We want a six-axis collaborative robot arm with a gripper in the catalogue, for schools, university labs and small workshops. They'll use it on a bench next to people, for teaching and light pick-and-place. Plan on 2,500 a year. Factory cost should stay under about $6,000 without the control box, or schools can't buy it.

It has to carry 3 kg at the tool face, gripper included, and reach 500 mm from the base axis to that face. Base, shoulder and elbow should do 180 deg/s, the wrists 360. I want a full turn each way on every axis, except where the arm meets itself, and the last one should turn without end. It should come back to a point within 0.1 mm, and be moving about half of an eight-hour day. The gripper should open to 40 mm, and the tool end should feel light contact for force-control lessons. Keep arm, gripper and mounting plate under 14 kg, so that one teacher can move it. Indoor dust and splashes: IP54. No cables hanging along the arm, please.

Safety matters most. If power goes while it stands still, the gripper may sink 20 mm at most, and you must still be able to push the arm off someone by hand. No single electronic fault may keep a joint driving; we'll have it assessed to ISO 10218. A school technician should be able to swap a joint with hand tools. It runs from our existing control box: 48 V, 300 W at most, RS-485. The bench plate must fit in 250 x 200 mm and take M8 screws from below on 150 x 140 mm. The arm's foot must also fit customers' stands: four M6 on a 110 mm circle and two 5 mm pins. The tool face is ISO 9409-1-50-4-M6, with an eight-pin M8 socket giving 24 V.

## Design

**What the stretched arm asks of each axis**

The bought gripper weighs 1.07 kg, so 1.93 kg is left for the fingertips. I allow 6.8 kg for the moving arm, an estimate to be weighed.

- Shoulder: load and gripper give 1.93 x 9.81 x 0.72 + 1.07 x 9.81 x 0.63 = 20.2 N m. The arm's own weight, centred about 0.26 m out, adds 17.3. Total: about 38 N m.
- Elbow: about 13 N m from load and gripper and 6 from the forearm, so 19 N m.
- Wrist 1: about 8 N m at the gripper's worst angle.
- Base: no gravity torque when upright. Reaching 180 deg/s in 0.3 s with an estimated 2.7 kg m² takes 2.7 x 3.14 / 0.3 = 28 N m.

**1. Links that pass each other**

The upper tube stands 120 mm beside the base axis, and the elbow brings the lower tube back by 93 mm. With tubes of 65 and 55 mm, 93 - 32.5 - 27.5 = 33 mm stays free between them, more than a finger. Links in one plane would need a forked elbow and would meet earlier. Here the fold stops at 160 degrees.

The lengths are 243.55 and 213.2 mm. With 92.1 mm from the last wrist crossing to the tool face, the arm reaches 549 mm forward and 131 mm sideways: 564 mm from the base axis.

**2. Three joint sizes for six axes**

One size throughout would be cheapest to tool. But a large joint weighs about 1.1 kg more than a wrist joint (estimated), and three of them out there add 3 x 1.1 x 9.81 x 0.46 = 15 N m to a shoulder already at 38. Six sizes would double the tooling. So base and shoulder share one set, the elbow has its own, and the three wrists share one. Wrist 1 gets a longer housing.

**3. Strain wave gears round a hollow shaft**

A planetary gearbox with 3 arcminutes of play would move the tool by 0.00087 x 549 = 0.5 mm, five times the target. Strain wave gears of 101 to 1 on crossed rollers avoid that. Frameless motors leave the middle open for wires. The motors turn at 3,030 rpm, and at 6,060 in the wrists.

| Axis | Needs, N m | Motor x 101, before losses | Gear and motor, lasting | Peak |
|---|---|---|---|---|
| Base | 28, briefly | 66 | 39 | 54 |
| Shoulder | 38 | 66 | 39 | 54 |
| Elbow | 19 | 42 | 11 | 28 |
| Wrists | 8 | 12.6 | 8.8 | 9 |

The elbow is the compromise. Its motor can hold 19 N m, but its size 14 gear has a mean rating of 11. A size 17 joint adds over half a kilo there, or 0.6 x 9.81 x 0.244 = 1.4 N m, which uses up the shoulder's last margin. I keep size 14 for now and limit its mean load.

The base's crossed rollers take about 40 N m of tilt on a 63.2 mm pitch circle: 40 / 0.0632 = 630 N across the ring. The gear maker's tilt rating must cover that.

**4. A brake that holds, yet gives way**

A steel star slips between two friction linings on each motor shaft, and a sprung catch drops between its three arms. In the large joints the clutch slips at 62 N x 0.4 x 2 x 13.15 mm x 101 = 66 N m, which is 1.7 times the load; elbow and wrists slip at 35 and 13 N m. So an unpowered arm holds, and a firm push still moves it.

The price is a drop. Each motor can turn 120 degrees before an arm meets the catch, 1.2 degrees at the joint. At the fingertips, shoulder, elbow and wrist 1 can add up to 15 + 10 + 5 = 30 mm. More arms would cut this, but leave the catch less time to fall in at speed. The clutches also slip before they stop the fall, which without gear friction adds 15 x 38 / (66 - 38) + 10 x 19 / (35 - 19) + 5 x 8 / (13 - 8) = 40 mm. So star and catch must give way to spring-applied friction brakes, which grip at any angle and slip at the same torques. How far the arm sinks while they close and slip must be tested, and their weight eats into the shoulder's last 1 N m.

**5. Joints that come apart from outside**

Six connections have face teeth and a two-part wedge clamp under an 8 mm rubber band. Two M3 screws close each clamp. At the shoulder's peak, 54 / 0.033 / 16 = 102 N falls on each tooth. A pin in one wider tooth stops wrong clocking.

The wrists can't use this. A clamp in their 64 mm diameter leaves a 39 mm bore, and the gear's screw heads reach 40.5 mm. Six radial M3 screws join each of them, as well as the lower tube to wrist 1. One screw is 10 degrees out of step, so each fits one way only.

**6. Two readers, two processors**

Each drive board reads one absolute disc on the motor shaft and one on the output. The controller uses the first and the monitor the second. Either can remove the torque and drop the catch.

**7. Four wires through every axis**

Power and RS-485 run as two twisted pairs from board to board, through tubes of 13, 11 and 7 mm bore. Grommets hold them at mid-range, and loose lengths take the turns: 195 mm at the base, 160 at the shoulder, 122 at wrists 1 and 2. A jacketed cable would bear less twist in that length. Wrist 3 has a four-way slip ring.

**8. A tool end that feels**

Three spokes, 7 x 4 mm in 7075, carry the tool plate and six strain gauge half bridges. The M8 socket sits in the flange's side, so along the arm only a short gripper lead is outside. The gripper is bought, with a 50 mm stroke.

**How each family is made**

- Housings, elbow bend, base: A356, gravity die cast. The housings and bend need sand cores, since shelves or widened rooms inside would trap a steel core. Milling them from billet would waste most of the metal, against the cost aim. Bores, rims and tooth hollows are machined afterwards.
- Arm tubes: drawn 6061, walls 2.5 and 2 mm. At 38 N m the upper one sees about 6 MPa at its bored seats, and yields at about 240, so strength doesn't set the wall. Turned ends are bonded in over 15 mm, each clocked by a pin in a keyway.
- Output flanges and motor shafts: turned C45; the wrists' flanges are 7075 to save weight.
- Clamp halves: 42CrMo4, turned as a ring and split.
- Brake stars, clutch plates, slotted plates: blanked, 15,000, 45,000 and 15,000 a year.
- Lids: moulded PC-ABS. Bands: moulded NBR. Gaskets and clamp seals: die-cut foam.
- Bench plate: 215 x 170 x 12 mm, milled 6061, on four bought posts.
- Bought: gears, motors, bearings, shaft seals, encoder discs, solenoids, slip ring, gripper.

**Assembly and service**

1. Press the brake guide into the housing and bond in the stator.
2. From the output end: wave washer, shaft with rotor and bearings, cover, gear, retaining ring, wear ring, output flange with its cable tube.
3. From the lid end: clutch, circlip, motor disc, board, output disc, slotted plate, standoffs.
4. Bolt down the base and work outward. Feed each wire tail into the next port, close the connection, fit the plug, close the grommets at mid-range and stretch the band over.
5. Screw on the lids.
6. Fit the gripper.

For service, a lid comes off with three screws. A joint comes off after its bands, plugs and clamps or radial screws.

**Check against the brief**

- Payload 3 kg: open until the parts are weighed, new brakes included. The estimated masses without them take 38 of 39 N m at the shoulder and 8 of 8.8 at wrist 1; the elbow's 19 N m is within its peak of 28, but over its mean rating of 11.
- Reach: met, 564 mm against 500.
- Speeds: not shown until the motors' data give their torque at 3,030 and 6,060 rpm on 48 V. They are also slowly reached when lifting the full load stretched out. The shoulder then has 54 - 38 = 16 N m to spare and needs about 2.7 x 3.14 / 16 = 0.5 s; wrist 1 has only 1 N m to spare. The shoulder alone takes 38 x 3.14 = 119 W, so the controller must slow combined full-load moves to stay within 300 W.
- Turns: met, 360 degrees each way; the controller stops the elbow at 160 degrees each way, and wrist 3 is endless. There are no mechanical stops, so pushing an unpowered arm round can overwind its wires. Base, shoulder and wrists 1 and 2 must get stops just past the full turn. Wire life in twist is to be tested.
- Moving half the day: missed with full load and a level forearm. Gear life goes with the cube of torque, and the mean counts turns, not rests. So the elbow may make (11/19)³, a fifth of its turns, at 19 N m, if the others are almost unloaded. Steady work at 11 N m leaves 1.93 - (19 - 11) / (9.81 x 0.476) = 0.2 kg at the fingertips. Is that enough for the buyer, or should the elbow get size 17, which takes the shoulder to 38 + 1.4 = 39.4 N m? That is over its own mean rating of 39, so weight would have to come off the arm too.
- 0.1 mm return, IP54, contact sensing: to be tested.
- Mass: 12.4 kg without the cable to the control box, part of it estimated; to be weighed with the new brakes, which have 1.6 kg left.
- Gripper opening: met, 50 mm against 40.
- No cables along the arm: met.
- Sinking: missed, up to 30 mm against 20, and up to 70 with clutch slip; to be tested with the new brakes.
- Pushing free: to be tested. The shoulder takes about 66 / 0.55 = 120 N at the tool face, and (66 + 38) / 0.55 = 190 N to lift the full load, plus gear friction. If that is too much, the new brakes must slip earlier.
- Single faults, ISO 10218: two channels provided; to be assessed.
- Joint swap: hand tools suffice; to be tried with a technician.
- Control box: 48 V and RS-485 met.
- Bench plate: met, 215 x 170 mm within 250 x 200, M8 threads below on 150 x 140.
- Foot: met, four M6 and two 5 mm pins on 110 mm.
- Tool face and socket: met, four M6 on 50 mm, eight-pin M8 with 24 V.
- Cost at 2,500 a year: not costed; quotes must be added up against the $6,000 before tooling is ordered. Shared joints, castings and bought gears serve it.

One more weak spot: two eight-way plugs on the tool board are told apart only by wire colour. A swap would put 24 V on the strain gauges, so one should get another type of plug.

**Still open: the model that follows has none of this yet**

- New brakes in all six joints: no release without them.
- Elbow gear size: the buyer's answer must come before the elbow joint is released.
- Tool board plug: another type before the tool board is released.
- Turn stops: in the base, shoulder and wrists 1 and 2 before those joints are released.

design.py (build123d, millimetres) builds the pieces and their assembly, and ends with product, the parts list, where each made piece names the folder of its shop programs. Its other words: bodies: what moves as one, the first standing still; joins: how the copies of a body hold; joints: a tree, each at 0 in the pose drawn; after: joints that move first; holds_by: the pair that keeps a setting, or hand, or load; stops: copies that meet at the end of a range; couples: gears, screws, belts and cables; springs: their two ends; order: each copy with the way it comes from, and how far; show: about six seconds of the product at work; stands: false if it is held, hung or bolted down; mounted: what a wall, door or bench holds; comes_out: pulls right out; yearly: how many are made in a year; spec: the ratings, loads, sizes and flows of such a product; drives: what moves each axis; tools: tool points with their payload; unit: two parts of one bought reducer or screw; harnesses: wires and cables with their ends, holds and runs, cut to length; tolerances: datums, sizes and fits that matter, by piece. Part 1 of 4:

FILE: design.py
import functools
import math
from types import SimpleNamespace

from build123d import *


# ---- Axes
SHOULDER_HEIGHT, UPPER_ARM, LOWER_ARM = 151.85, 243.55, 213.2
SHOULDER_OFFSET, ELBOW_RETURN, WRIST_1_OFFSET, WRIST_2_OFFSET, TOOL_OFFSET = 120, 93, 104.05, 85.35, 92.1
POSE = {"base": -37, "shoulder": 12, "elbow": 98, "wrist 1": 200, "wrist 2": -90, "wrist 3": -138}
ELBOW_FOLD = 160  # the joint itself turns 360 each way, but the folded arm meets itself
RATIO = 101  # 200 and 202 teeth, flexspline held

# ---- Fits and fasteners; screws and standoffs go in with threadlocker, but the lids' screws go in dry, locked by a nylon patch
PLAY, BOND, EPOXY_GAP, LEAD_IN = 0.04, 0.06, 0.1, 0.4  # on the diameter, but the lead-in on each side
CENTRING = 0.01  # gear and bearing cover in their one H6 bore, wave generator on its shaft
COVER_BAND = [-0.011, CENTRING]  # on the bearing cover's fine-turned rim
BEARING_FIT, CATCH_PRESS, PLASTIC_PRESS = 0.006, 0.012, 0.1  # journals k5; both outer rings slide in
DOWEL_FIT = 0.02  # a dowel is so much tight in one piece, and so much free in the other
PITCH = {2: 0.4, 2.5: 0.45, 3: 0.5, 4: 0.7, 5: 0.8, 6: 1, 8: 1.25}
CLEARANCE = {2: 2.4, 2.5: 2.9, 3: 3.4, 5: 5.5, 6: 6.6, 8: 9}
CAP_HEAD = {2.5: (4.5, 2), 3: (5.5, 2.5), 4: (7, 3), 5: (8.5, 4), 6: (10, 5)}  # ISO 4762: head, key
RUN_OUT = 3  # pitches drilled past a blind thread

# ---- Connections under the flat rings
RING_T, RING_STRETCH, RING_LIP = 1, 0.01, 0.6
CLAMP_RING_W, CLAMP_W, CLAMP_BACK, CLAMP_GAP, CLAMP_SEAT, CLAMP_THREAD, CLAMP_BORE = 8, 7.6, 7.5, 2, 3.6, 8.5, 6
FLANK, RIM_T, RIM_H, RIM_W, CLAMP_SEAL_T = 30, 1.6, 1.8, 5, 3
KEY_PIN_D, KEY_PIN_L, KEY_PIN_OUT, KEY_HOLE_D, KEY_HOLE_DEPTH = 1.5, 8, 3.5, 1.8, 4  # wrongly clocked, the flanges stand 2.5 apart, and the clamp takes 1.7
FACE_GAP, TOOTH_H, HOLLOW_H, TOOTH_TIP, KEY_TOOTH_TIP = 0.3, 0.9, 0.8, 2, 4
SCREW_RING_W, LIP_T, LIP_END, SPIGOT_L, LEDGE = 7, 3, 3.3, 4, 2
RADIAL_Z, RADIAL_THREAD, SINK_D = -0.5, 6, 5.9
RADIAL_ANGLES = (40, 90, 150, 210, 270, 330)  # the first is out of step, so that a wrist fits one way only
SLOPE = math.tan(math.radians(FLANK))

# ---- What all joints share
WALL, STOCK, BLEND, DIE_DRAFT = 3.5, 1, 3.5, 2
WEAR_T, WEAR_SLEEVE, RUNNING_GAP = 0.8, 1.8, 0.2
SHAFT_END_GAP, CAM_FLAT, FLAT_PLAY, ROTOR_OVERHANG = 0.8, 0.35, 0.02, 0.5
END_FLOAT, PRELOAD_SQUEEZE = 0.25, 0.6  # the bearings' wave washers press with 124, 115 and 63 N, and hold the shaft against the wave generator's thrust
CAM_RING_T, CAM_RING_GROOVE, CAM_RING_GAP, NOSE_SEAL_WALL = 0.5, 0.35, 2, 3
TUBE_STEP, TUBE_COLLAR, BUSH_WALL, LINER_WALL, LINER_L, BUSH_COLLAR = 0.5, 1, 1, 0.5, 3, 0.6
BUSH_PLAY = 0.1  # on the cable tube, once the press fit has closed the bush's bore by its whole interference
SHELF_ANGLES, SHELF_W, SHELF_T, SHELF_MARGIN, PAD_W, PAD_T, PAD_GAP = (92, 268), 10, 4.5, 0.2, 7, 2, 1.6
BOARD_PIN_D, BOARD_PIN_L, BOARD_PIN_SLOT = 2, 8, 0.6
POST_ANGLES, POST_D, POST_THREAD, STUD_L = (60, 180, 300), 8, 7, 6
PIN_ANGLE, PIN_STROKE, ARMATURE_D = 240, 3, 3.5
CATCH_D, CATCH_H, CATCH_BORE, CATCH_PLAY = 9, 2.8, 3, 0.03
GUIDE_BORE, GUIDE_D, GUIDE_L, GUIDE_PRESS, GUIDE_BOSS_D, GUIDE_VENT_D = 5, 8, 8, 0.015, 14, 5.5  # drill bush DIN 179 A, n6 outside
COIL_D, COIL_H, COIL_BORE, COIL_BORE_DEPTH, COIL_PILOT_D = 10, 12, 4, 9, 5.6
COIL_OHMS, COIL_PULL = 72, (1, 1.5)  # N across the whole stroke, hot and cold, in the 48 V pulse of 30 ms; lifted, 8 V hold it with 2.3 N hot
SPRING_D, SPRING_WIRE, SPRING_COILS, SPRING_FREE = 5.2, 0.4, 10, 13  # 1.07 N lifted, 0.47 N dropped
STAR_SHEET, STAR_T, STAR_ARMS, STAR_ROOT_W, STAR_TIP_W, STAR_ROOT_R, STAR_TIP_R = 1.5, 1.4, 3, 4.2, 2.4, 3, 1  # at 6060 rpm the catch sinks 1.0 between two arms
CLUTCH_PLATE_T, LINING_T, CLUTCH_FLAT, CLUTCH_PLAY, WAVE_H, WAVE_BITE = 0.5, 0.5, 0.5, 0.1, 1, 0.2
CIRCLIP = {22: (1.2, 21, 2.8, 4.2), 18: (1.2, 17, 2.4, 3.9), 13: (1, 12.4, 2, 3.4)}  # DIN 471: thickness, groove, back, lug
BOARD_T, BOARD_RISE, NOTCH_W, NOTCH_DEPTH, LEAD_HOLE_D = 1.6, 13.5, 14, 7, 4.5
ENCODER_GAP, ENCODER_T, ENCODER_NOSE_WALL, SET_SCREW_Z, SET_SCREW_L = 1.3, 2, 1.5, 4, 3  # each disc runs 0.4 over its reader, and 3.4 from the other's Hall cells
PORT_PLUG_ANGLE, AXIS_PLUG_ANGLE, MOTOR_PLUG_ANGLE = 32, 120, -32
SPACER_L, TIE_PLATE_T, TIE_ARM_W, TIE_SLOT_W, GROMMET_HOLE, GROMMET_RIM, WIRE_SLOT_W = 10, 1, 7.5, 1.5, 8, 1.2, 4
EYE_D, EYE_HOLE, EYE_SLOT_W, EYE_ARM_W = 8.4, 5, 2, 4
SLIP_RING_D, BUSH_L, RUBBER_GRIP = 5, 5, 0.4
LID_WALL, LID_DRAFT, LID_CROWN, BEAD_H, BEAD_T, RECESS_D, RECESS_MOUTH = 2, 2.5, 1, 4.5, 0.9, 6.4, 4.4
LID_PAD_W, LID_PAD_H, LID_PAD_T = 12, 12, 0.3
GASKET_T, GASKET_FITTED, GASKET_W, LID_GAP, LID_WASHER_T = 3, 2, 3, 0.8, 0.5
SPRING_L = BOARD_RISE - PIN_STROKE - CATCH_H


def joint_size(**sizes):
    """A joint's sizes with the heights that follow from them. Z runs from the output's parting plane to the lid, X through the side port."""
    s = SimpleNamespace(**sizes)
    s.ring_w = CLAMP_RING_W if s.clamped else SCREW_RING_W
    s.mouth = s.ring_w / 2 + RUNNING_GAP + WEAR_T
    s.flange_low, s.flange_top, s.head_seat = (2, 7, 2) if s.clamped else (-SPIGOT_L, 4, -1)
    s.nose_seal_d, s.seal_floor = s.clutch_d + 2 * NOSE_SEAL_WALL, s.flange_top - s.seal_w
    s.cam_low = s.flange_top + SHAFT_END_GAP
    s.spline_top = s.flange_top + s.spline_h
    s.race_low = s.spline_top + 0.5
    s.brim_low = s.race_low + s.race_h
    s.cover_low = s.brim_low + s.brim_t
    s.seat = s.cover_low + s.screw
    s.floor = s.seat + 12
    s.front_bearing = s.cover_low - 1
    s.seal_low = s.front_bearing - 1 - s.seal_w
    s.stack_top = s.deck - 1.5 - s.winding_h
    s.stack_low = s.stack_top - s.stack_h
    s.hub_top = s.deck + s.bearing_w + 2.5
    s.star_low = s.hub_top + CLUTCH_PLATE_T + LINING_T
    s.wave_low = s.star_low + STAR_T + LINING_T + CLUTCH_PLATE_T
    s.clutch_top = s.wave_low + WAVE_H + CLUTCH_PLATE_T
    s.clip_top = s.clutch_top + CIRCLIP[s.clutch_d][0]
    s.board_low = s.hub_top + BOARD_RISE
    s.board_top = s.board_low + BOARD_T
    s.plate_low = s.board_top + SPACER_L
    s.shaft_top, s.tube_top = s.board_low - ENCODER_GAP, s.plate_low - 1.8
    s.lid_seat = s.plate_low + TIE_PLATE_T + s.standoff
    s.post_r, s.board_r, s.pin_r, s.plug_r = s.r - 8, s.r - 4.1, s.star_r + GUIDE_BORE / 2 + 0.5, s.r - 12.3
    s.gear_thread = 2 * s.screw + 2
    return s


# Nonius discs with 32 and 31 pole pairs: width of a pole, outside diameter, their reader and where its middle stands
SMALL_DISC = SimpleNamespace(pole=1.28, d=29, reader="iC-MU", reader_r=11.24)
MIDDLE_DISC = SimpleNamespace(pole=1.5, d=34.5, reader="iC-MU150", reader_r=13.48)
LARGE_DISC = SimpleNamespace(pole=2, d=44.5, reader="iC-MU200", reader_r=18.37)

# out, port: from the crossing of the axes to the two parting planes; rim: height of the lid's seat on the axis
# race_d, race_depth: the crossed rollers' pitch circle, and the depth of their groove
# wave_t, wave_squeeze: the clutch spring's strip, and how far it is pressed: 62, 40 and 20 N. On linings of friction 0.4 the clutches slip at 66, 35 and 13 N m
# of the joint: 1.7 times the stretched arm's load, and with the gear's losses still under its momentary limit of 110, 54 and 25 N m
# motor_disc, output_disc: each leaves 2 mm of magnet or more inside its nonius track's scan line; its field has fallen under 1% at the other disc's reader
LARGE = joint_size(name="Large", clamped=True, r=43, out=63, port=SHOULDER_OFFSET - 63, port_r=43, rim=93, slant=19, lid_h=29, lid_edge=9, standoff=18,
                   gear=17, gear_d=80, gear_circle=74, gear_screws=12, gear_screw_l=25, screw=3, spline_d=60, spline_h=6.5, out_circle=54, out_screws=12, race_d=63.2, race_h=13, race_depth=2.2, brim_t=2,
                   stator_d=60, stator_bore=43, stack_h=13, winding_h=4.5, slots=18, rotor_bore=33, deck=61, lead_slant=45, preload_t=0.6, wave_t=0.3, wave_squeeze=1.5, tube_press=0.05, disc_r=16,
                   shaft_d=25, shaft_bore=18, bearing_d=37, bearing_w=7, seal_d=32, seal_w=4, clutch_d=22, lining_d=30, star_r=25, tube_d=16, tube_bore=13, tube_flat=0.5,
                   cam_ring_w=1.9, motor_disc=LARGE_DISC, output_disc=MIDDLE_DISC, bundle_d=2.8)
ELBOW = joint_size(name="Elbow", clamped=True, r=38, out=53, port=47, port_r=38, rim=79, slant=22, lid_h=30, lid_edge=9, standoff=10,
                   gear=14, gear_d=70, gear_circle=64, gear_screws=8, gear_screw_l=25, screw=3, spline_d=50, spline_h=6, out_circle=44, out_screws=8, race_d=53.2, race_h=13, race_depth=2.2, brim_t=2,
                   stator_d=50, stator_bore=35, stack_h=14, winding_h=4, slots=18, rotor_bore=26, deck=56, lead_slant=52, preload_t=0.5, wave_t=0.25, wave_squeeze=1.1, tube_press=0.04, disc_r=14,
                   shaft_d=20, shaft_bore=15, bearing_d=32, bearing_w=7, seal_d=26, seal_w=4, clutch_d=18, lining_d=25, star_r=21, tube_d=14, tube_bore=11, tube_flat=0.5,
                   cam_ring_w=1.4, motor_disc=MIDDLE_DISC, output_disc=MIDDLE_DISC, bundle_d=2.5)
WRIST = joint_size(name="Wrist", clamped=False, r=32, out=46, port=WRIST_2_OFFSET - 46, port_r=32, rim=75, slant=12, lid_h=20, lid_edge=7, standoff=10,
                   gear=11, gear_d=58, gear_circle=52, gear_screws=8, gear_screw_l=20, screw=2.5, spline_d=42, spline_h=5, out_circle=36, out_screws=6, race_d=43.8, race_h=10, race_depth=1.4, brim_t=1.5,
                   stator_d=40, stator_bore=25.5, stack_h=10, winding_h=3.6, slots=12, rotor_bore=17, deck=44, lead_slant=45, preload_t=0.3, wave_t=0.16, wave_squeeze=1, tube_press=0.035, disc_r=12,
                   shaft_d=15, shaft_bore=10, bearing_d=24, bearing_w=5, seal_d=21, seal_w=3, clutch_d=13, lining_d=19, star_r=18, tube_d=9, tube_bore=7, tube_flat=0.3,
                   cam_ring_w=1.4, motor_disc=SMALL_DISC, output_disc=SMALL_DISC, bundle_d=2.3)
WRIST_1 = joint_size(**{**vars(WRIST), "out": WRIST_1_OFFSET - WRIST.port, "port": 43, "port_r": 28, "rim": WRIST.rim + 18, "standoff": WRIST.standoff + 18})
OUTPUT_SCREW_L = 16

# ---- Plate and base
PLATE_L, PLATE_W, PLATE_T, PLATE_CORNER = 215, 170, 12, 4
LEG_D, LEG_H, LEG_STUD, LEG_PITCH = 26, 24, 10, (150, 140)
STAND_HOLES = [(-97, 0), (-72, 0), (72, 0), (97, 0), (0, -72), (0, 72)]
BASE_D, BASE_FOOT, BASE_NECK, BASE_H = 128, 13, 4, SHOULDER_HEIGHT - LARGE.out
BASE_ROOM_D, BASE_ROOM_H, BASE_ROOF = 86, 56, 76
BASE_CIRCLE, BASE_POCKET_D, BASE_SEAT, BASE_PIN_D, BASE_PIN_L, BASE_WASHER_T = 110, 16, 15, 5, 12, 1.6
PIN_HOLE_D, PIN_HOLE_DEPTH, PIN_SLOT_PLAY = BASE_PIN_D + DOWEL_FIT, 8, 2
GLAND_Z, GLAND_SEAT, GLAND_FACE_D, GLAND_D, GLAND_PITCH, CABLE_D = 26, 55, 24, 16, 1.5, 7

# ---- Arms
UPPER_D, UPPER_WALL, LOWER_D, LOWER_WALL = 65, 2.5, 55, 2
LAP, SEAT_CUT = 15, 0.25  # the tubes' bored seats
SLEEVE_PIN_D, SLEEVE_PIN_L, SLEEVE_PIN_OUT, KEYWAY_DEPTH = 2, 4, 0.7, 0.8  # one keyway through each tube lines up its two ends
UPPER_SPAN = UPPER_ARM - LARGE.port - ELBOW.port
BEND_DROP, BEND_REACH, BEND_R = ELBOW_RETURN - ELBOW.out, 57, 30
LOWER_SPAN = LOWER_ARM - BEND_REACH - WRIST_1.port
SHOULDER_END = SimpleNamespace(r=LARGE.r, length=16, tube_d=UPPER_D, wall=UPPER_WALL)
ELBOW_END = SimpleNamespace(r=ELBOW.r, length=12, tube_d=UPPER_D, wall=UPPER_WALL)
BEND_END = SimpleNamespace(r=BEND_R, length=11, tube_d=LOWER_D, wall=LOWER_WALL)
WRIST_END_L, WRIST_END_BORE = 6, 36
UPPER_TUBE_L = UPPER_SPAN - SHOULDER_END.length - ELBOW_END.length
LOWER_TUBE_L = LOWER_SPAN - BEND_END.length - WRIST_END_L

# ---- Tool flange, heights from the tool face: ISO 9409-1-50-4-M6
TOOL_D, TOOL_CIRCLE, TOOL_RECESS_D, TOOL_RECESS_H, TOOL_PIN_D, TOOL_PLATE_T = 63, 50, 31.5, 6, 6, 9
TOOL_L = TOOL_OFFSET - WRIST.out
SENSOR_LOW, SENSOR_SEAT, SENSOR_T, SENSOR_MOUTH = 9.5, 17.5, 4, 39
SENSOR_D = 2 * (WRIST.r - RING_T - LIP_T - LEDGE)
SENSOR_HUB_D, SENSOR_PILOT_D, SENSOR_HUB_CIRCLE, SENSOR_CIRCLE, SPOKE_W, WINDOW_CORNER = 22, 8, 15, 44.5, 7, 2
SENSOR_THREAD, RIM_SCREW_ANGLES, STUD_POCKET = 4.8, (20, 100, 140, 220, 260, 340), 2.5
SENSOR_PIN_D, SENSOR_PIN_L, SENSOR_PIN_DEPTH, HUB_PIN_R, HUB_PIN_ANGLE, RIM_PIN_ANGLE = 3, 8, 4.5, 8.5, 180, 80
TOOL_SPACER_L, TOOL_BOARD_R, TOOL_NOTCH, TOOL_PLUG_Y = 6, 25.6, (12, 18), 13
TOOL_BOARD_Z = SENSOR_SEAT + SENSOR_T + TOOL_SPACER_L
SOCKET_Z, SOCKET_SEAT, SOCKET_D, SOCKET_L, SOCKET_TAIL = 27, 30.5, 8, 7, 5  # M8, 8 pins, IEC 61076-2-104
CARRIER_L, CARRIER_W, CARRIER_CORNER, CARRIER_PLAY, CARRIER_SCREW, CARRIER_SCREW_HEAD, CARRIER_SCREW_PITCH = 28, 13, 1.6, 0.2, 2, 3.8, 20
CARRIER_BACK, CARRIER_SINK, CARRIER_SCREW_L, PEG, PEG_D, PEG_L = -3.5, -1.4, 5, (4, 11), 2, 1  # from the socket's collar
SOCKET_RING_CORD, SOCKET_GROOVE_D, SOCKET_GROOVE_H = 1, 10.6, 0.75
PLUG_X, PLUG_DROP = 44, 17

# ---- Gripper, depths from its own mounting face
GRIPPER_D, COUPLING_H, GRIPPER_FOOT, GRIPPER_H, GRIPPER_CIRCLE = 75, 14, 15, 98, 62
GRIPPER_ROWS = [(GRIPPER_FOOT, 74, 74, 36.5), (22, 62, 62, 30.5), (31, 51, 51, 25), (41, 47, 48, 23), (51, 50, 55, 23), (61, 57, 68, 23), (71, 60, 74, 22), (82, 60, 75, 21)]  # depth, thick, wide, corner
RACK_W, RACK_H, FINGER_L, FINGER_W, FINGER_T, FINGER_STROKE, TIP_L, TIP_T = 11, 8, 46, 18, 6, 25, 22, 1
GRIPPER_SCREW_ANGLES, SCALLOP_W, RELIEF_W, RELIEF_H = (25, 155, 205, 335), 14, 8, 4
SMALL_SCREW, SMALL_SCREW_L, SHOULDER_SCREW_PITCH, SHOULDER_SEAT, FOOT_SCREWS, FOOT_H = 2.5, 4, (36, 32), 91.5, [(-4.5, 6.5), (4.5, 6.5)], 5
BALL_D, BALL_DEPTH = 42, 139

UP = (Align.CENTER, Align.CENTER, Align.MIN)
DOWN = (Align.CENTER, Align.CENTER, Align.MAX)
FLIP = Rot(180, 0, 0)


# ==== Sketches and features that pieces share
def polar(r, angle):
    return r * math.cos(math.radians(angle)), r * math.sin(math.radians(angle))


def bolt_circle(d, count, start=0):
    return [polar(d / 2, start + 360 * k / count) for k in range(count)]


def chamfered(corners):
    """An outline from corners (r, z); a third number chamfers that corner."""
    points = []
    for before, (r, z, *size), after in zip([corners[-1], *corners], corners, [*corners[1:], corners[0]]):
        for other in (before, after) if size else ():
            share = size[0] / math.dist((r, z), other[:2])
            points.append((r + (other[0] - r) * share, z + (other[1] - z) * share))
        if not size:
            points.append((r, z))
    return points


def half_section(corners, place=Location()):
    """The half section of a round piece about the Z axis of place."""
    with BuildSketch(Plane.XZ) as sketch:
        with BuildLine():
            Polyline(*chamfered(corners), close=True)
        make_face()
    return place * sketch.sketch


def axis_of(place):
    return Axis(place.position, Plane(place).z_dir)


def turned(corners):
    with BuildPart() as piece:
        revolve(half_section(corners), Axis.Z)
    return piece.part


def sleeve_outline(bore, outside, low, high, *edge):
    return [(bore / 2, low, *edge), (outside / 2, low, *edge), (outside / 2, high, *edge), (bore / 2, high, *edge)]


def tapped_hole(d, depth):
    """A blind thread below z = 0, with the tap drill's run-out."""
    core, end = (d - PITCH[d]) / 2, depth + RUN_OUT * PITCH[d]
    return turned([(0, 0.1), (d / 2, 0.1), (d / 2, -depth), (core, -depth), (core, -end), (0, -end - 0.6 * core)])


def reamed_hole(d, depth):
    """A blind hole below z = 0, with the drill's point."""
    drill = round(d) / 2 - 0.1
    return turned([(0, 0.1), (d / 2, 0.1), (d / 2, -depth), (drill, -depth), (0, -depth - 0.6 * drill)])


def port_place(s):
    return Pos(s.port, 0, s.out) * Rot(0, 90, 0)


def rim_place(s):
    return Pos(0, 0, s.rim) * Rot(0, -s.slant, 0)


def lead_place(s):
    """Where the motor's leads leave the winding, slanting out through the stator's sleeve."""
    return Pos(s.stator_d / 2 - 2.1, 0, s.deck - 1.8) * Rot(0, s.lead_slant, 0)


def radial_places(r):
    return [Rot(0, 0, angle) * Pos(r, 0, RADIAL_Z) * Rot(0, 90, 0) for angle in RADIAL_ANGLES]


def clamp_bore(r):
    return r - CLAMP_BACK - RIM_W


def spigot_r(r):
    return r - RING_T - LIP_T


def port_bore(s):
    return clamp_bore(s.port_r) if s.clamped else spigot_r(s.port_r) - LEDGE


def clamp_rim(r, side):
    """A clamped flange from its bore, over its face and wedge, to its neck: side 1 carries the teeth, side -1 the hollows."""
    rim, face = r - CLAMP_BACK, side * FACE_GAP / 2
    return [(clamp_bore(r), face), (rim, face), (rim, side * RIM_T), (rim - RIM_H, side * (RIM_T + RIM_H * SLOPE)), (rim - RIM_H, side * CLAMP_RING_W / 2)]


def screwed_lip(r):
    """The lip that takes a wrist's flange, from its bore to its shoulder."""
    seat = spigot_r(r)
    return [(seat - LEDGE, -SPIGOT_L), (seat, -SPIGOT_L), (seat, LIP_END, LEAD_IN), (r - RING_T, LIP_END, LEAD_IN), (r - RING_T, -SCREW_RING_W / 2)]


def port_waste(edge, r):
    """What is turned off a cast stub to leave a clamp rim or a lip."""
    shoulder = edge[-1][1]
    return [(0, 2 * shoulder - 0.2), (edge[0][0], 2 * shoulder - 0.2), *edge, (r + 4, shoulder), (r + 4, 8), (0, 8)]


def tooth_count(r):
    return 16 if r > BEND_R else 12


def tooth_half_width(tip, z):
    return tip / 2 + (z - FACE_GAP / 2 + TOOTH_H) / SLOPE


def key_pin_r(r):
    return clamp_bore(r) + (RIM_W - RIM_H) / 2


def key_pin_place(r):
    return Pos(key_pin_r(r), 0, -KEY_PIN_OUT)


@functools.cache
def face_teeth(r, hollow=False):
    """The ring of face teeth, or of the hollows that they seat in; the wider first one takes the pin that clocks the connection."""
    low, high = (-FACE_GAP / 2 - HOLLOW_H, 0) if hollow else (FACE_GAP / 2 - TOOTH_H, FACE_GAP / 2)
    with BuildPart() as teeth:
        for k in range(tooth_count(r)):
            narrow, wide = (tooth_half_width(TOOTH_TIP if k else KEY_TOOTH_TIP, z) for z in (low, high))
            with BuildSketch(Plane.YZ.rotated((0, 0, 360 * k / tooth_count(r))).offset(clamp_bore(r) - 1)):
                Polygon((-narrow, low), (narrow, low), (wide, high), (-wide, high), align=None)
        extrude(amount=RIM_W + 2)
        if hollow:
            with Locations((key_pin_r(r), 0, 0)):
                Cylinder(KEY_HOLE_D / 2, KEY_HOLE_DEPTH, align=DOWN)
        else:
            revolve(half_section(sleeve_outline(2 * clamp_bore(r), 2 * (r - CLAMP_BACK), -2, 2)), Axis.Z, mode=Mode.INTERSECT)
    return teeth.part


def countersunk_hole():
    hole = CLEARANCE[3] / 2
    return turned([(0, 0.2), (SINK_D / 2, 0.2), (SINK_D / 2, 0.02), (hole, hole - SINK_D / 2), (hole, -LIP_T - 0.5), (0, -LIP_T - 0.5)])


# ==== Joint housings
def port_stub(s):
    """The cast stub that the side port's flange is turned from."""
    r, end = (s.port_r - CLAMP_BACK + STOCK, STOCK) if s.clamped else (s.port_r + 0.2, LIP_END + STOCK)
    return sleeve_outline(0, 2 * r, -s.ring_w / 2, end)


def housing_skin(s):
    """The outside as cast: barrel and side port, blended, with stock on the three ends."""
    with BuildPart() as skin:
        with Locations((0, 0, s.out)):
            Cylinder(s.r, 5 * s.r, rotation=(0, 0, 180))
        with BuildSketch(Plane((0, 0, s.out), x_dir=(0, 0, 1), z_dir=(1, 0, 0))):
            Circle(s.port_r - 0.5)
        extrude(amount=2 * s.r)
        fillet([edge for edge in skin.edges() if edge.geom_type not in (GeomType.CIRCLE, GeomType.LINE)], BLEND)
        split(bisect_by=Plane(rim_place(s)).offset(STOCK), keep=Keep.BOTTOM)
        split(bisect_by=Plane.XY.offset(s.mouth - STOCK), keep=Keep.TOP)
        split(bisect_by=Plane(port_place(s)).offset(STOCK - s.ring_w / 2 if s.clamped else LIP_END + STOCK), keep=Keep.BOTTOM)
        revolve(half_section(port_stub(s), port_place(s)), axis_of(port_place(s)))
    return skin.part


def housing_bores(s):
    """Diameter and floor of each bore from the output end: gear, stator, end winding, rear bearing, shaft."""
    return [(s.gear_d, s.seat), (s.stator_d + BOND, s.stack_top), (s.stator_d - 2, s.deck), (s.bearing_d, s.deck + s.bearing_w + s.preload_t + END_FLOAT), (s.bearing_d - 4, s.hub_top + 2 * STOCK)]


def on_shelves(r, z=0):
    return [Rot(0, 0, angle) * Pos(r, 0, z) for angle in SHELF_ANGLES]


def shelves(s, z, outer):
    """Two shelves on the wall carry the board's dowels and take its heat."""
    with BuildSketch(Plane.XY.offset(z)) as sketch:
        with Locations(on_shelves(s.r)):
            RectangleRounded(2 * (s.r - s.post_r) + POST_D, SHELF_W, 1)
        Circle(outer, mode=Mode.INTERSECT)
    return sketch.sketch


def housing_core(s):
    """The room inside as cast, round the stator's sleeve, the rear wall, the board's posts and shelves and the brake pin's boss."""
    sleeve, hub, bore = s.stator_d / 2 + 3, s.bearing_d / 2 + 3, port_bore(s) - STOCK
    port_axis = axis_of(port_place(s))
    with BuildPart() as core:
        with Locations((0, 0, s.floor)):
            Cylinder(s.r - WALL, s.rim + s.r / 2 + 4 - s.floor, align=UP, rotation=(0, 0, 180))
        if s.clamped:
            revolve(half_section([(0, -s.port), (s.port_r - 5, -s.port), (s.port_r - 5, -8, 3), (0, -8)], port_place(s)), port_axis)
            split(bisect_by=Plane.XY.offset(s.floor), keep=Keep.TOP)
        revolve(half_section(sleeve_outline(0, 2 * bore, -s.port, 8), port_place(s)), port_axis)
        revolve(half_section([(0, 0), (s.r, 0), (s.r, s.floor), (sleeve, s.floor), (sleeve, s.deck + WALL, 1.5), (hub, s.deck + WALL, 1), (hub, s.hub_top + STOCK), (0, s.hub_top + STOCK)], Rot(0, 0, 180)), Axis.Z, mode=Mode.SUBTRACT)
        with BuildSketch(Plane.XY.offset(s.floor)):
            with PolarLocations(s.post_r + 3, len(POST_ANGLES), POST_ANGLES[0]):
                SlotCenterToCenter(6, POST_D)
        extrude(amount=s.board_low + STOCK - s.floor, mode=Mode.SUBTRACT)
        with BuildSketch(Plane.XY.offset(s.floor)):  # ribs from the sleeve to the posts
            with PolarLocations(sleeve - 2, len(POST_ANGLES), POST_ANGLES[0]):
                Rectangle(2 * (s.post_r - sleeve + 2), POST_D)
        extrude(amount=s.deck + WALL - s.floor, mode=Mode.SUBTRACT)
        with BuildSketch(Plane.XY.offset(s.floor)):  # the brake's boss runs from the hub into the wall
            with PolarLocations(s.r / 2, 1, PIN_ANGLE):
                Rectangle(s.r, GUIDE_BOSS_D)
        extrude(amount=s.hub_top - s.floor, mode=Mode.SUBTRACT)
        extrude(shelves(s, s.board_low - PAD_GAP - SHELF_T, s.r), SHELF_T + STOCK, dir=(0, 0, 1), mode=Mode.SUBTRACT)
        for d, top in housing_bores(s):
            Cylinder(d / 2 - STOCK, top - STOCK + (top > s.hub_top), align=UP)
    return core.part


def housing(s):
    with BuildPart() as part:
        add(housing_skin(s))
        split(bisect_by=Plane(rim_place(s)), keep=Keep.BOTTOM)
        split(bisect_by=Plane.XY.offset(s.mouth), keep=Keep.TOP)
        with Locations((0, 0, s.floor)):  # the rear post stands above the slanted rim
            Cylinder(s.r - WALL, s.board_low - s.floor, align=UP, rotation=(0, 0, 180))
        add(housing_core(s), mode=Mode.SUBTRACT)
        for d, top in housing_bores(s):
            Cylinder(d / 2, top, align=UP, mode=Mode.SUBTRACT)
        for d, z in ((s.gear_d, s.mouth), (s.stator_d + BOND, s.seat), (s.bearing_d, s.deck)):
            with Locations((0, 0, z)):
                Cone(d / 2 + LEAD_IN, d / 2 - LEAD_IN, 2 * LEAD_IN, align=UP, mode=Mode.SUBTRACT)
        with BuildSketch(Plane.XY.offset(s.hub_top)):  # faced for the brake
            Circle(s.bearing_d / 2 + 3.5)
        extrude(amount=2 * STOCK, mode=Mode.SUBTRACT)
        with Locations((0, 0, s.board_low)):  # faced for the board
            Cylinder(s.r - WALL, 2 * STOCK, align=UP, rotation=(0, 0, 180), mode=Mode.SUBTRACT)
            with PolarLocations(s.post_r, len(POST_ANGLES), POST_ANGLES[0]):
                add(tapped_hole(3, POST_THREAD), mode=Mode.SUBTRACT)
        with Locations((*polar(s.pin_r, PIN_ANGLE), s.hub_top)):
            Cylinder(GUIDE_D / 2, GUIDE_L, align=DOWN, mode=Mode.SUBTRACT)
            Cylinder(GUIDE_VENT_D / 2, s.hub_top - s.deck + 2, align=DOWN, mode=Mode.SUBTRACT)
            Cone(GUIDE_D / 2 - LEAD_IN, GUIDE_D / 2 + LEAD_IN, 2 * LEAD_IN, align=DOWN, mode=Mode.SUBTRACT)
        extrude(shelves(s, s.board_low - PAD_GAP, s.r - WALL - SHELF_MARGIN), STOCK, dir=(0, 0, 1), mode=Mode.SUBTRACT)
        with Locations(on_shelves(s.post_r, s.board_low - PAD_GAP)):
            Cylinder((BOARD_PIN_D - DOWEL_FIT) / 2, SHELF_T, align=DOWN, mode=Mode.SUBTRACT)
        with Locations(Pos(0, 0, s.seat) * FLIP):
            with PolarLocations(s.gear_circle / 2, s.gear_screws):
                add(tapped_hole(s.screw, s.gear_thread), mode=Mode.SUBTRACT)
        with Locations(lead_place(s)):
            Cylinder(LEAD_HOLE_D / 2, 4 * WALL, mode=Mode.SUBTRACT)
        edge = clamp_rim(s.port_r, -1) if s.clamped else screwed_lip(s.port_r)
        revolve(half_section(port_waste(edge, s.port_r), port_place(s)), axis_of(port_place(s)), mode=Mode.SUBTRACT)
        if s.clamped:
            add(port_place(s) * face_teeth(s.port_r, hollow=True), mode=Mode.SUBTRACT)
        else:
            with Locations([port_place(s) * place for place in radial_places(s.port_r - RING_T)]):
                add(countersunk_hole(), mode=Mode.SUBTRACT)
    return part.part


# ==== Lids; their origin is the middle of the housing's rim
def lid_seat_plane(s):
    return Plane(Rot(0, -s.slant, 0)).offset(LID_GAP)


def lid_dome(s, inset):
    low = -s.r * math.tan(math.radians(s.slant)) - 2
    foot, top = s.r + 0.3 - inset, s.lid_h - inset
    brow = (foot - (top - LID_CROWN - low) * math.tan(math.radians(LID_DRAFT)), top - LID_CROWN)
    with BuildSketch(Plane.XZ.rotated((0, 0, 90))) as sketch:
        with BuildLine():
            Polyline((0, top), (0, low), (foot, low), brow)
            TangentArc((0, top), brow, tangent=(1, 0))
        make_face()
        fillet(sketch.vertices().sort_by_distance((*brow, 0))[0], s.lid_edge - inset)
    return sketch.sketch


def lid_skin(s):
    floor = s.lid_seat - s.rim + LID_WALL
    with BuildPart() as bead:
        with Locations((0, 0, -s.r / 2)):
            Cone(s.r + BEAD_T + 0.4, s.r + BEAD_T + 0.4 - s.r * math.tan(math.radians(1)), s.r + 4, align=UP)
        split(bisect_by=lid_seat_plane(s).offset(BEAD_H), keep=Keep.BOTTOM)
        fillet(bead.edges().filter_by(GeomType.ELLIPSE), 2)
    with BuildPart() as pad:  # on the deep side, above the bead
        revolve(lid_dome(s, -LID_PAD_T), Axis.Z)
        with BuildSketch(Plane.XY.offset(-s.r * math.tan(math.radians(s.slant)))):
            with Locations((-s.r, 0)):
                Rectangle(LID_PAD_W, LID_PAD_W)
        extrude(amount=LID_PAD_H, taper=LID_DRAFT, mode=Mode.INTERSECT)
    with BuildPart() as skin:
        revolve(lid_dome(s, 0), Axis.Z)
        add([bead.part, pad.part])
        with BuildSketch(Plane.XY.offset(floor + LID_WASHER_T)):  # each screw's recess is open to the edge
            with PolarLocations(s.r - 3, len(POST_ANGLES), POST_ANGLES[0]):
                Rectangle(10, RECESS_MOUTH)
        extrude(amount=8, taper=-LID_DRAFT, mode=Mode.SUBTRACT)
        with Locations((0, 0, floor)):
            with PolarLocations(s.post_r, len(POST_ANGLES), POST_ANGLES[0]):
                Cone(RECESS_D / 2, RECESS_D / 2 + 0.3, 8, align=UP, mode=Mode.SUBTRACT)
                Cylinder(CLEARANCE[3] / 2, LID_WALL, align=DOWN, mode=Mode.SUBTRACT)
        split(bisect_by=lid_seat_plane(s), keep=Keep.TOP)
    return skin.part


def lid_room(s):
    with BuildPart() as rebate:  # hides the gasket behind a lip
        with Locations((-0.3, 0, 0)):
            Cylinder(s.r - 0.1, 2 * s.r, rotation=(0, 0, 90))
        split(bisect_by=lid_seat_plane(s).offset(GASKET_FITTED - LID_GAP), keep=Keep.BOTTOM)
    with BuildPart() as room:
        revolve(lid_dome(s, LID_WALL), Axis.Z)
        add(rebate.part)
        with Locations((0, 0, s.lid_seat - s.rim)):
            with PolarLocations(s.post_r + 1, len(POST_ANGLES), POST_ANGLES[0]):
                Cone(RECESS_D / 2 + 2.4, RECESS_D / 2 + 2.8, 10, align=UP, mode=Mode.SUBTRACT)
        split(bisect_by=lid_seat_plane(s), keep=Keep.TOP)
    return room.part


def lid(s):
    with BuildPart() as part:
        add(lid_skin(s))
        add(lid_room(s), mode=Mode.SUBTRACT)
    return part.part


def lid_gasket(s):
    """Closed-cell foam, squeezed by a third."""
    long, short = (s.r - 0.5) / math.cos(math.radians(s.slant)), s.r - 0.2
    with BuildPart() as part:
        with BuildSketch():
            Ellipse(long, short)
            Ellipse(long - GASKET_W - 0.1, short - GASKET_W - 0.1, mode=Mode.SUBTRACT)
        extrude(amount=GASKET_T)
    return part.part


# ==== The joints' made insides
def seal_boss_r(s):
    return s.nose_seal_d / 2 + 2


def output_flange_outline(s):
    pilot, pocket, hole = s.spline_d / 2 + PLAY / 2, s.nose_seal_d / 2, (s.tube_d + TUBE_STEP) / 2
    top = [(pilot, s.flange_top + 1.5, LEAD_IN), (pilot, s.flange_top), (pocket, s.flange_top, LEAD_IN), (pocket, s.seal_floor), (hole, s.seal_floor), (hole, -SPIGOT_L, LEAD_IN)]
    if s.clamped:
        rim = clamp_rim(s.r, 1)[:-1]
        return [(seal_boss_r(s), -SPIGOT_L, LEAD_IN), (seal_boss_r(s), s.flange_low), (rim[0][0], s.flange_low), *rim, (rim[-1][0], s.flange_top + 1.5, LEAD_IN), *top]
    outer = spigot_r(s.r) - PLAY / 2
    return [(outer, s.flange_low, LEAD_IN), (outer, LIP_END), (pilot + 2, LIP_END), (pilot + 2, s.flange_top + 1.5, LEAD_IN), *top]


def output_flange(s):
    with BuildPart() as part:
        revolve(half_section(output_flange_outline(s)), Axis.Z)
        with Locations((0, 0, s.head_seat)):
            with PolarLocations(s.out_circle / 2, s.out_screws):
                Cylinder(CLEARANCE[s.screw] / 2, s.flange_top - s.head_seat, align=UP, mode=Mode.SUBTRACT)
                if not s.clamped:
                    Cylinder(s.screw, s.head_seat - s.flange_low, align=DOWN, mode=Mode.SUBTRACT)
        if s.clamped:
            add(face_teeth(s.r))
            with Locations(key_pin_place(s.r)):
                Cylinder(KEY_PIN_D / 2, KEY_PIN_L, align=UP, mode=Mode.SUBTRACT)
        else:
            with Locations(radial_places(spigot_r(s.r))):
                add(tapped_hole(3, RADIAL_THREAD), mode=Mode.SUBTRACT)
    return part.part


def cable_tube_outline(s):
    """Pressed into the output flange; its far end runs in a bush in the board, beside the encoder's reader."""
    r, seat, bore, low = (s.tube_d - PLAY) / 2, (s.tube_d + TUBE_STEP + s.tube_press) / 2, s.tube_bore / 2, -SPIGOT_L - TUBE_COLLAR
    collar = s.tube_d / 2 + 1.2
    return [(bore, low, 0.3), (collar, low), (collar, -SPIGOT_L), (seat, -SPIGOT_L), (seat, s.seal_floor), (r, s.seal_floor + 0.5), (r, s.tube_top, 0.3), (bore, s.tube_top, 0.3)]


def tube_flat(s):
    return s.tube_d / 2 - s.tube_flat


def cable_tube(s):
    """A flat at the far end keys the output encoder's disc."""
    with BuildPart() as part:
        revolve(half_section(cable_tube_outline(s)), Axis.Z)
        with Locations((-tube_flat(s), 0, s.board_top + ENCODER_GAP)):
            Box(2, s.tube_d, SPACER_L, align=(Align.MAX, Align.CENTER, Align.MIN), mode=Mode.SUBTRACT)
    return part.part


def bearing_cover_outline(s):
    nose, hub, outer = s.seal_d / 2 + 2, s.bearing_d / 2 + 2, (s.gear_d - CENTRING) / 2
    top, neck, seat = s.front_bearing + s.bearing_w, s.seal_d / 2 - 0.8, s.bearing_d / 2
    return [(s.seal_d / 2, s.seal_low, LEAD_IN), (nose, s.seal_low, LEAD_IN), (nose, s.front_bearing - 1.5), (hub - 0.9, s.front_bearing - 1.5), (hub - 0.9, s.cover_low),
            (outer, s.cover_low), (outer, s.seat, LEAD_IN), (hub, s.seat), (hub, top, 1), (seat, top, LEAD_IN),
            (seat, s.front_bearing), (neck, s.front_bearing), (neck, s.front_bearing - 1), (s.seal_d / 2, s.front_bearing - 1)]


def bearing_cover(s):
    with BuildPart() as part:
        revolve(half_section(bearing_cover_outline(s)), Axis.Z)
        with PolarLocations(s.gear_circle / 2, s.gear_screws):
            Hole(CLEARANCE[s.screw] / 2)
    return part.part


def cam_bore(s):
    """Only just over the nose, so that the retaining ring there overlaps the cam: by 1.05 a side in the large joints, by 0.55 in the others."""
    return s.clutch_d + 1


def motor_shaft_outline(s):
    """From the output: the nose for the inner seal, the wave generator's seat, a journal, the rotor's seat, a journal, the clutch's seat."""
    bore, nose, journal, cam, seat = s.shaft_bore / 2, s.clutch_d / 2, (s.shaft_d + BEARING_FIT) / 2, (cam_bore(s) - CENTRING) / 2, (s.rotor_bore - PLAY) / 2
    low, abut, shoulder, rotor_low = s.seal_floor + SHAFT_END_GAP, s.front_bearing + s.bearing_w, s.shaft_d / 2 + 0.9, s.stack_low - ROTOR_OVERHANG
    return [(bore, low, 0.2), (nose, low, LEAD_IN), (nose, s.cam_low), (cam, s.cam_low, 0.2), (cam, s.spline_top), (journal, s.spline_top, 0.2), (journal, abut), (shoulder, abut), (shoulder, rotor_low - 1),
            (seat + 1.2, rotor_low - 1), (seat + 1.2, rotor_low), (seat, rotor_low), (seat, s.stack_top + 2), (shoulder, s.stack_top + 3), (shoulder, s.deck), (journal, s.deck),
            (journal, s.hub_top, 0.2), (nose - PLAY / 2, s.hub_top), (nose - PLAY / 2, s.shaft_top, 0.3), (bore, s.shaft_top, 0.2)]


def cam_groove(s):
    """Diameter, width and lower flank of the groove for the wave generator's retaining ring."""
    return s.clutch_d - 2 * CAM_RING_GROOVE, CAM_RING_T + 0.05, s.cam_low - CAM_RING_T - 0.05


def clip_groove(s):
    """Diameter, width and lower flank of the DIN 471 groove."""
    thickness, groove = CIRCLIP[s.clutch_d][:2]
    return groove, thickness + 0.1, s.clutch_top - 0.1


def cam_flat(s):
    return (cam_bore(s) - FLAT_PLAY) / 2 - CAM_FLAT


def clutch_flat(s):
    return s.clutch_d / 2 - CLUTCH_FLAT


def motor_shaft(s):
    """Induction hardened to 56 HRC and plunge ground where the two seals run."""
    with BuildPart() as part:
        revolve(half_section(motor_shaft_outline(s)), Axis.Z)
        for groove, width, low in (cam_groove(s), clip_groove(s)):
            revolve(half_section(sleeve_outline(groove, s.shaft_d, low, low + width)), Axis.Z, mode=Mode.SUBTRACT)
        with PolarLocations(cam_flat(s), 2):  # two flats drive the wave generator
            Box(2, s.shaft_d, s.spline_top, align=(Align.MIN, Align.CENTER, Align.MIN), mode=Mode.SUBTRACT)
        with Locations((0, 0, s.hub_top)):
            with PolarLocations(clutch_flat(s), 2):  # two more the clutch's plates and the encoder's set screw
                Box(2, s.shaft_d, BOARD_RISE, align=(Align.MIN, Align.CENTER, Align.MIN), mode=Mode.SUBTRACT)
    return part.part


def wear_ring_outline(s):
    """Pushed into the housing's mouth, and captive behind the flat ring, whose lip runs on it."""
    bore, sleeve, low = s.gear_d / 2 - 0.7, (s.gear_d + PLASTIC_PRESS) / 2, s.mouth - WEAR_T
    return [(bore, low), (s.r - 0.1, low), (s.r - 0.1, s.mouth), (sleeve, s.mouth), (sleeve, s.mouth + WEAR_SLEEVE, 0.2), (bore, s.mouth + WEAR_SLEEVE)]


def brake_star(s):
    """Light, with long arms that spring: stopped dead from full speed it gives up 0.06 J, in a blow of 0.75 kN that bends an arm to 1050 MPa of the steel's 1400."""
    hub = s.lining_d / 2
    with BuildPart() as part:
        with BuildSketch() as sketch:
            Circle(hub)
            with PolarLocations(0, STAR_ARMS, PIN_ANGLE + 180 / STAR_ARMS):
                Polygon((hub - 1, -STAR_ROOT_W / 2), (s.star_r, -STAR_TIP_W / 2), (s.star_r, STAR_TIP_W / 2), (hub - 1, STAR_ROOT_W / 2), align=None)
            fillet(corners_at(sketch, (0, 0), math.hypot(s.star_r, STAR_TIP_W / 2)), STAR_TIP_R)
            fillet(corners_at(sketch, (0, 0), hub), STAR_ROOT_R)
            Circle(s.clutch_d / 2 + 0.1, mode=Mode.SUBTRACT)
        extrude(amount=STAR_T)
    return part.part


def clutch_plate(s):
    """Turns with the shaft on its two flats, so that only the linings slip."""
    with BuildSketch() as hole:
        Circle(s.clutch_d / 2 + CLUTCH_PLAY / 2)
        Rectangle(2 * clutch_flat(s) + CLUTCH_PLAY, s.lining_d, mode=Mode.INTERSECT)
        fillet(hole.vertices(), 0.5)
    with BuildPart() as part:
        Cylinder(s.lining_d / 2, CLUTCH_PLATE_T, align=UP)
        extrude(hole.sketch, CLUTCH_PLATE_T, dir=(0, 0, 1), mode=Mode.SUBTRACT)
    return part.part


def brake_catch_outline():
    """Head and hollow stem in one, so that the star's blow goes straight into the hardened guide: 160 MPa there and in the stem, 67 in the casting.
    The head's lower edge is square: on a chamfer the star would throw it back."""
    bore, stem, r = CATCH_BORE / 2, (GUIDE_BORE - CATCH_PLAY) / 2, CATCH_D / 2
    return [(bore, -GUIDE_L), (stem, -GUIDE_L, 0.3), (stem, 0, 0.3), (r, 0), (r, CATCH_H, 0.3), (bore, CATCH_H, 0.1)]


def corners_at(sketch, centre, *radii):
    """The corners that lie on circles about centre."""
    return [corner for corner in sketch.vertices() if abs(corner.Y) > 0.1 and any(abs(math.dist((corner.X, corner.Y), centre) - r) < 0.01 for r in radii)]


def slotted_plate(s):
    """Steadies the standoffs and holds the wires, on the joint's axis and in an eye over the board's notch; they go in by open slots."""
    eye = (s.post_r, 0)
    with BuildPart() as part:
        with BuildSketch() as sketch:
            Circle(s.disc_r)
            with PolarLocations(s.post_r / 2, len(POST_ANGLES), POST_ANGLES[0]):
                SlotCenterToCenter(s.post_r, TIE_ARM_W)
            Rectangle(s.post_r, EYE_ARM_W, align=(Align.MIN, Align.CENTER))
            with Locations(eye):
                Circle(EYE_D / 2)
                Circle(EYE_HOLE / 2, mode=Mode.SUBTRACT)
                Rectangle(EYE_SLOT_W, EYE_D, align=(Align.CENTER, Align.MIN), mode=Mode.SUBTRACT)
            Circle(GROMMET_HOLE / 2, mode=Mode.SUBTRACT)
            with PolarLocations(s.disc_r, 1, AXIS_PLUG_ANGLE):
                Rectangle(2 * s.disc_r, WIRE_SLOT_W, mode=Mode.SUBTRACT)
            fillet(corners_at(sketch, (0, 0), s.disc_r, GROMMET_HOLE / 2), 1)
            fillet(corners_at(sketch, eye, EYE_D / 2, EYE_HOLE / 2), 0.7)
            with PolarLocations(s.post_r, len(POST_ANGLES), POST_ANGLES[0]):
                Circle(CLEARANCE[3] / 2, mode=Mode.SUBTRACT)
            for angle in POST_ANGLES:
                SlotArc(Edge.make_circle(s.disc_r - 3.5, start_angle=angle - 25, end_angle=angle + 25), TIE_SLOT_W, mode=Mode.SUBTRACT)
        extrude(amount=TIE_PLATE_T)
    return part.part


def board_hole_r(s):
    return s.tube_d / 2 + BUSH_WALL

def drive_board(s):
    """Two dowels locate it, and with it both readers, the cable tube's bush and the brake's coil; the side port's plug passes the notch."""
    with BuildPart() as part:
        with BuildSketch():
            Circle(s.board_r)
            with Locations((s.board_r, 0)):
                RectangleRounded(2 * NOTCH_DEPTH, NOTCH_W, 2, mode=Mode.SUBTRACT)
            Circle(board_hole_r(s), mode=Mode.SUBTRACT)
            with PolarLocations(s.post_r, len(POST_ANGLES), POST_ANGLES[0]):
                Circle(1.7, mode=Mode.SUBTRACT)
            with PolarLocations(s.post_r, 1, SHELF_ANGLES[0]):
                SlotCenterToCenter(BOARD_PIN_SLOT, BOARD_PIN_D + PLAY, mode=Mode.SUBTRACT)
            with PolarLocations(s.post_r, 1, SHELF_ANGLES[1]):
                Circle((BOARD_PIN_D + PLAY) / 2, mode=Mode.SUBTRACT)
            with Locations(polar(s.pin_r, PIN_ANGLE)):
                Circle((COIL_PILOT_D + PLAY) / 2, mode=Mode.SUBTRACT)
        extrude(amount=BOARD_T)
    return part.part


# ==== The joints' bought insides
def gear_pitch_r(s):
    return s.gear * 2.54 / 2  # a strain wave gear's size is its pitch circle in tenths of an inch


def flexspline(s):
    outer, inner, brim = gear_pitch_r(s), gear_pitch_r(s) - 0.4, s.gear_circle / 2 - 3
    with BuildPart() as part:
        revolve(half_section([(inner, s.flange_top + 0.5), (outer, s.flange_top + 0.5), (outer, s.cover_low - 0.8), (brim, s.cover_low - 0.8), (brim, s.brim_low), ((s.gear_d - CENTRING) / 2, s.brim_low),
                              ((s.gear_d - CENTRING) / 2, s.cover_low), (brim, s.cover_low), (brim, s.cover_low - 0.4), (inner, s.cover_low - 0.4)]), Axis.Z)
        with PolarLocations(s.gear_circle / 2, s.gear_screws):
            Hole(CLEARANCE[s.screw] / 2)
    return part.part


def circular_spline(s):
    with BuildPart() as part:
        revolve(half_section(sleeve_outline(2 * gear_pitch_r(s) + 0.3, s.spline_d, s.flange_top, s.spline_top, 0.3)), Axis.Z)
        with PolarLocations(s.out_circle / 2, s.out_screws):
            Hole(CLEARANCE[s.screw] / 2)
    return part.part


def wave_generator(s):
    """The oval cam in its thin ball bearing."""
    major, ball, face = gear_pitch_r(s) - 0.5, s.gear / 4.5, Plane.XY.offset(s.cam_low)
    with BuildPart() as part:
        with BuildSketch(face):
            Ellipse(major, major - 0.4)
        extrude(amount=s.spline_h - SHAFT_END_GAP)
        with BuildSketch(face):
            Circle(cam_bore(s) / 2)
            Rectangle(cam_bore(s) - 2 * CAM_FLAT, s.shaft_d, mode=Mode.INTERSECT)
        extrude(amount=s.spline_h, mode=Mode.SUBTRACT)
        with BuildSketch(face, Plane.XY.offset(s.spline_top - 1)):
            Ellipse(major - 0.8, major - 1.2)
            Ellipse(major - 0.8 - ball, major - 1.2 - ball, mode=Mode.SUBTRACT)
        extrude(amount=1, mode=Mode.SUBTRACT)
    return part.part


def roller_outer_ring(s):
    with BuildPart() as part:
        revolve(half_section(sleeve_outline(s.race_d, s.gear_d - CENTRING, s.race_low, s.brim_low, 0.3)), Axis.Z)
        with PolarLocations(s.gear_circle / 2, s.gear_screws):
            Hole(CLEARANCE[s.screw] / 2)
        middle, r = s.race_low + s.race_h / 2, s.race_d / 2
        revolve(half_section([(r, middle - s.race_depth), (r + s.race_depth, middle), (r, middle + s.race_depth)]), Axis.Z, mode=Mode.SUBTRACT)
    return part.part


def roller_inner_ring(s):
    """The inner ring with its row of crossed rollers."""
    middle, r, bore = s.race_low + s.race_h / 2, s.race_d / 2 - 0.1, gear_pitch_r(s) + 1
    with BuildPart() as part:
        revolve(half_section([(bore, s.spline_top), (r, s.spline_top), (r, middle - s.race_depth), (r + s.race_depth, middle), (r, middle + s.race_depth), (r, s.brim_low - 0.5), (bore, s.brim_low - 0.5)]), Axis.Z)
        with Locations((0, 0, s.spline_top)):
            with PolarLocations(s.out_circle / 2, s.out_screws):
                Cylinder(s.screw / 2, 7, align=UP, mode=Mode.SUBTRACT)
    return part.part


def stator(s):
    with BuildPart() as part:
        with BuildSketch(Plane.XY.offset(s.stack_low)):
            Circle(s.stator_d / 2)
            Circle(s.stator_bore / 2, mode=Mode.SUBTRACT)
            with PolarLocations(s.stator_bore / 2, s.slots):
                Rectangle(2.4, 1.2, mode=Mode.SUBTRACT)
        extrude(amount=s.stack_h)
    return part.part


def winding(s):
    """The coils' heads on one end of the stack."""
    outer, inner = s.stator_d / 2 - 1.8, s.stator_bore / 2 + 1.3
    with BuildPart() as part:
        revolve(half_section([(inner, 0), (outer, 0), (outer, s.winding_h, 0.6), (inner, s.winding_h, 0.6)]), Axis.Z)
        with Locations((0, 0, s.winding_h)):
            with PolarLocations((outer + inner) / 2, s.slots, 180 / s.slots):
                Box(outer - inner + 2, 0.8, 1.5 * s.winding_h, mode=Mode.SUBTRACT)
    return part.part


def rotor(s):
    outer = s.stator_bore / 2 - 0.5
    with BuildPart() as part:
        with BuildSketch(Plane.XY.offset(s.stack_low - ROTOR_OVERHANG)):
            Circle(outer)
            Circle(s.rotor_bore / 2, mode=Mode.SUBTRACT)
            with PolarLocations(outer, s.slots + 2):
                Rectangle(4, 0.5, mode=Mode.SUBTRACT)
        extrude(amount=s.stack_h + 2 * ROTOR_OVERHANG)
    return part.part


def bearing_ring(s, inner):
    """The inner ring, or the outer ring with its balls and seals."""
    section = s.bearing_d - s.shaft_d
    between = s.shaft_d + 0.32 * section
    with BuildPart() as part:
        revolve(half_section(sleeve_outline(*((s.shaft_d, between) if inner else (between + 0.1, s.bearing_d)), 0, s.bearing_w, 0.3)), Axis.Z)
        with Locations((0, 0, s.bearing_w / 2)):
            Torus((s.shaft_d + s.bearing_d) / 4, 0.115 * section + 0.02 * inner, mode=Mode.SUBTRACT if inner else Mode.ADD)
    return part.part


def lip_seal(shaft, outside, width):
    lip, outer = shaft / 2 - 0.2, outside / 2 + 0.1
    return turned([(lip, 0.6), (lip + 0.8, 0.3), (lip + 1.2, width - 0.8), (outer - 0.8, width - 0.8), (outer - 0.8, 0), (outer, 0), (outer, width, 0.3), (lip + 0.5, width), (lip, 1)])


def cover_seal(s):
    """Keeps the gear's grease out of the motor."""
    return lip_seal(s.shaft_d, s.seal_d, s.seal_w)


def nose_seal(s):
    """Keeps the gear's grease out of the hollow shaft."""
    return lip_seal(s.clutch_d, s.nose_seal_d, s.seal_w)


def wave_spring(bore, outside, strip, waves, gap):
    """As fitted in its gap, with the crests a little into what they press on."""
    swing = (gap - strip) / 2 + WAVE_BITE
    with BuildLine() as rims:
        for d in (bore, outside):
            Spline([(*polar(d / 2, 45 * k / waves), (gap - strip) / 2 + swing * math.sin(math.radians(45 * k))) for k in range(8 * waves)], periodic=True)
    with BuildPart() as part:
        extrude(Face.make_surface_from_curves(*rims.edges()), strip, dir=(0, 0, 1))
    return part.part


def clutch_spring(s):
    return wave_spring(s.clutch_d + 0.2, s.lining_d, s.wave_t, 3, WAVE_H)


def preload_washer(s):
    return wave_spring(s.bearing_d - 4, s.bearing_d - 0.3, s.preload_t, 4, s.preload_t + END_FLOAT)


def circlip(s):
    thickness, groove, back, lug = CIRCLIP[s.clutch_d]
    with BuildPart() as part:
        with BuildSketch():
            with Locations((back / 4, 0)):
                Circle(groove / 2 + 0.75 * back)
            eyes = [(-(groove + lug) / 2 + 0.7, side * (1.4 + lug / 2)) for side in (-1, 1)]
            with Locations(eyes):
                Circle(lug / 2)
                Circle(lug / 4.2, mode=Mode.SUBTRACT)
            Circle(groove / 2, mode=Mode.SUBTRACT)
            Rectangle(groove, 3.4, align=(Align.MAX, Align.CENTER), mode=Mode.SUBTRACT)
        extrude(amount=thickness)
    return part.part


def washer(bore, outside, thickness):
    return turned(sleeve_outline(bore, outside, 0, thickness))


def clutch_lining(s):
    return washer(s.clutch_d + 0.2, s.lining_d, LINING_T)


def cam_ring(s):
    """A spiral retaining ring of one turn, without lugs."""
    groove = cam_groove(s)[0]
    with BuildPart() as part:
        with BuildSketch():
            Circle(groove / 2 + s.cam_ring_w)
            Circle(groove / 2, mode=Mode.SUBTRACT)
            Rectangle(groove, CAM_RING_GAP, align=(Align.MAX, Align.CENTER), mode=Mode.SUBTRACT)
        extrude(amount=CAM_RING_T)
    return part.part


def encoder_disc(disc, bore, length, nose=0):
    """The magnet tracks lie on z = 0, on a steel back whose hub takes a set screw."""
    r, hub = bore / 2, bore / 2 + SET_SCREW_L
    step = [(r + ENCODER_NOSE_WALL, -nose), (r + ENCODER_NOSE_WALL, 0)] if nose else []
    with BuildPart() as part:
        revolve(half_section([(r, -nose, 0.3), *step, (disc.d / 2, 0), (disc.d / 2, ENCODER_T), (hub, ENCODER_T), (hub, length, 0.3), (r, length, 0.3)], Rot(0, 0, 180)), Axis.Z)
        with Locations(set_screw_place(r)):
            Cylinder(3 / 2, SET_SCREW_L + 1, align=DOWN, mode=Mode.SUBTRACT)
    return part.part


def set_screw_place(seat):
    return Pos(seat + SET_SCREW_L, 0, SET_SCREW_Z) * Rot(0, 90, 0)


def motor_encoder_ring(s):
    return encoder_disc(s.motor_disc, s.clutch_d, s.shaft_top - s.clip_top)


def output_encoder_ring(s):
    """Its nose stops on the collar of the board's bush, which sets the air gap from the reader's own face of the board, whatever the joint's stack.
    The set screw stands opposite the flat in its bore, and draws that onto the tube's flat."""
    length = s.tube_top - s.board_top - ENCODER_GAP
    with BuildPart() as part:
        add(encoder_disc(s.output_disc, s.tube_d, length, ENCODER_GAP - BUSH_COLLAR))
        with BuildSketch(Plane.XY.offset(ENCODER_T)):
            Circle(s.tube_d / 2 + 1)
            split(bisect_by=Plane.YZ.offset(-tube_flat(s)), keep=Keep.BOTTOM)
        extrude(amount=length - ENCODER_T)
    return part.part


def collar_bush(bore, outside, length, edge):
    """Its collar stands on z = 0."""
    r, collar = (outside + PLASTIC_PRESS) / 2, outside / 2 + 1
    return turned([(bore / 2, -length, 0.2), (r, -length, 0.2), (r, 0), (collar, 0), (collar, BUSH_COLLAR), (bore / 2, BUSH_COLLAR, edge)])


def bush_bore(s):
    return s.tube_d - PLAY + BUSH_PLAY + PLASTIC_PRESS


def tube_bush(s):
    """As bought, before it is pressed in."""
    return collar_bush(bush_bore(s), 2 * board_hole_r(s), BOARD_T + LEAD_IN, 0.2)


def tube_liner(s):
    """Keeps the wires off the tube's metal where they bend out of it."""
    return collar_bush(s.tube_bore - 2 * LINER_WALL, s.tube_bore, LINER_L, 0.5)


def make_thermal_pad():
    with BuildPart() as part:
        with BuildSketch():
            RectangleRounded(PAD_W, SHELF_W, 1)
            Circle(BOARD_PIN_D / 2, mode=Mode.SUBTRACT)
        extrude(amount=PAD_T)
    return part.part
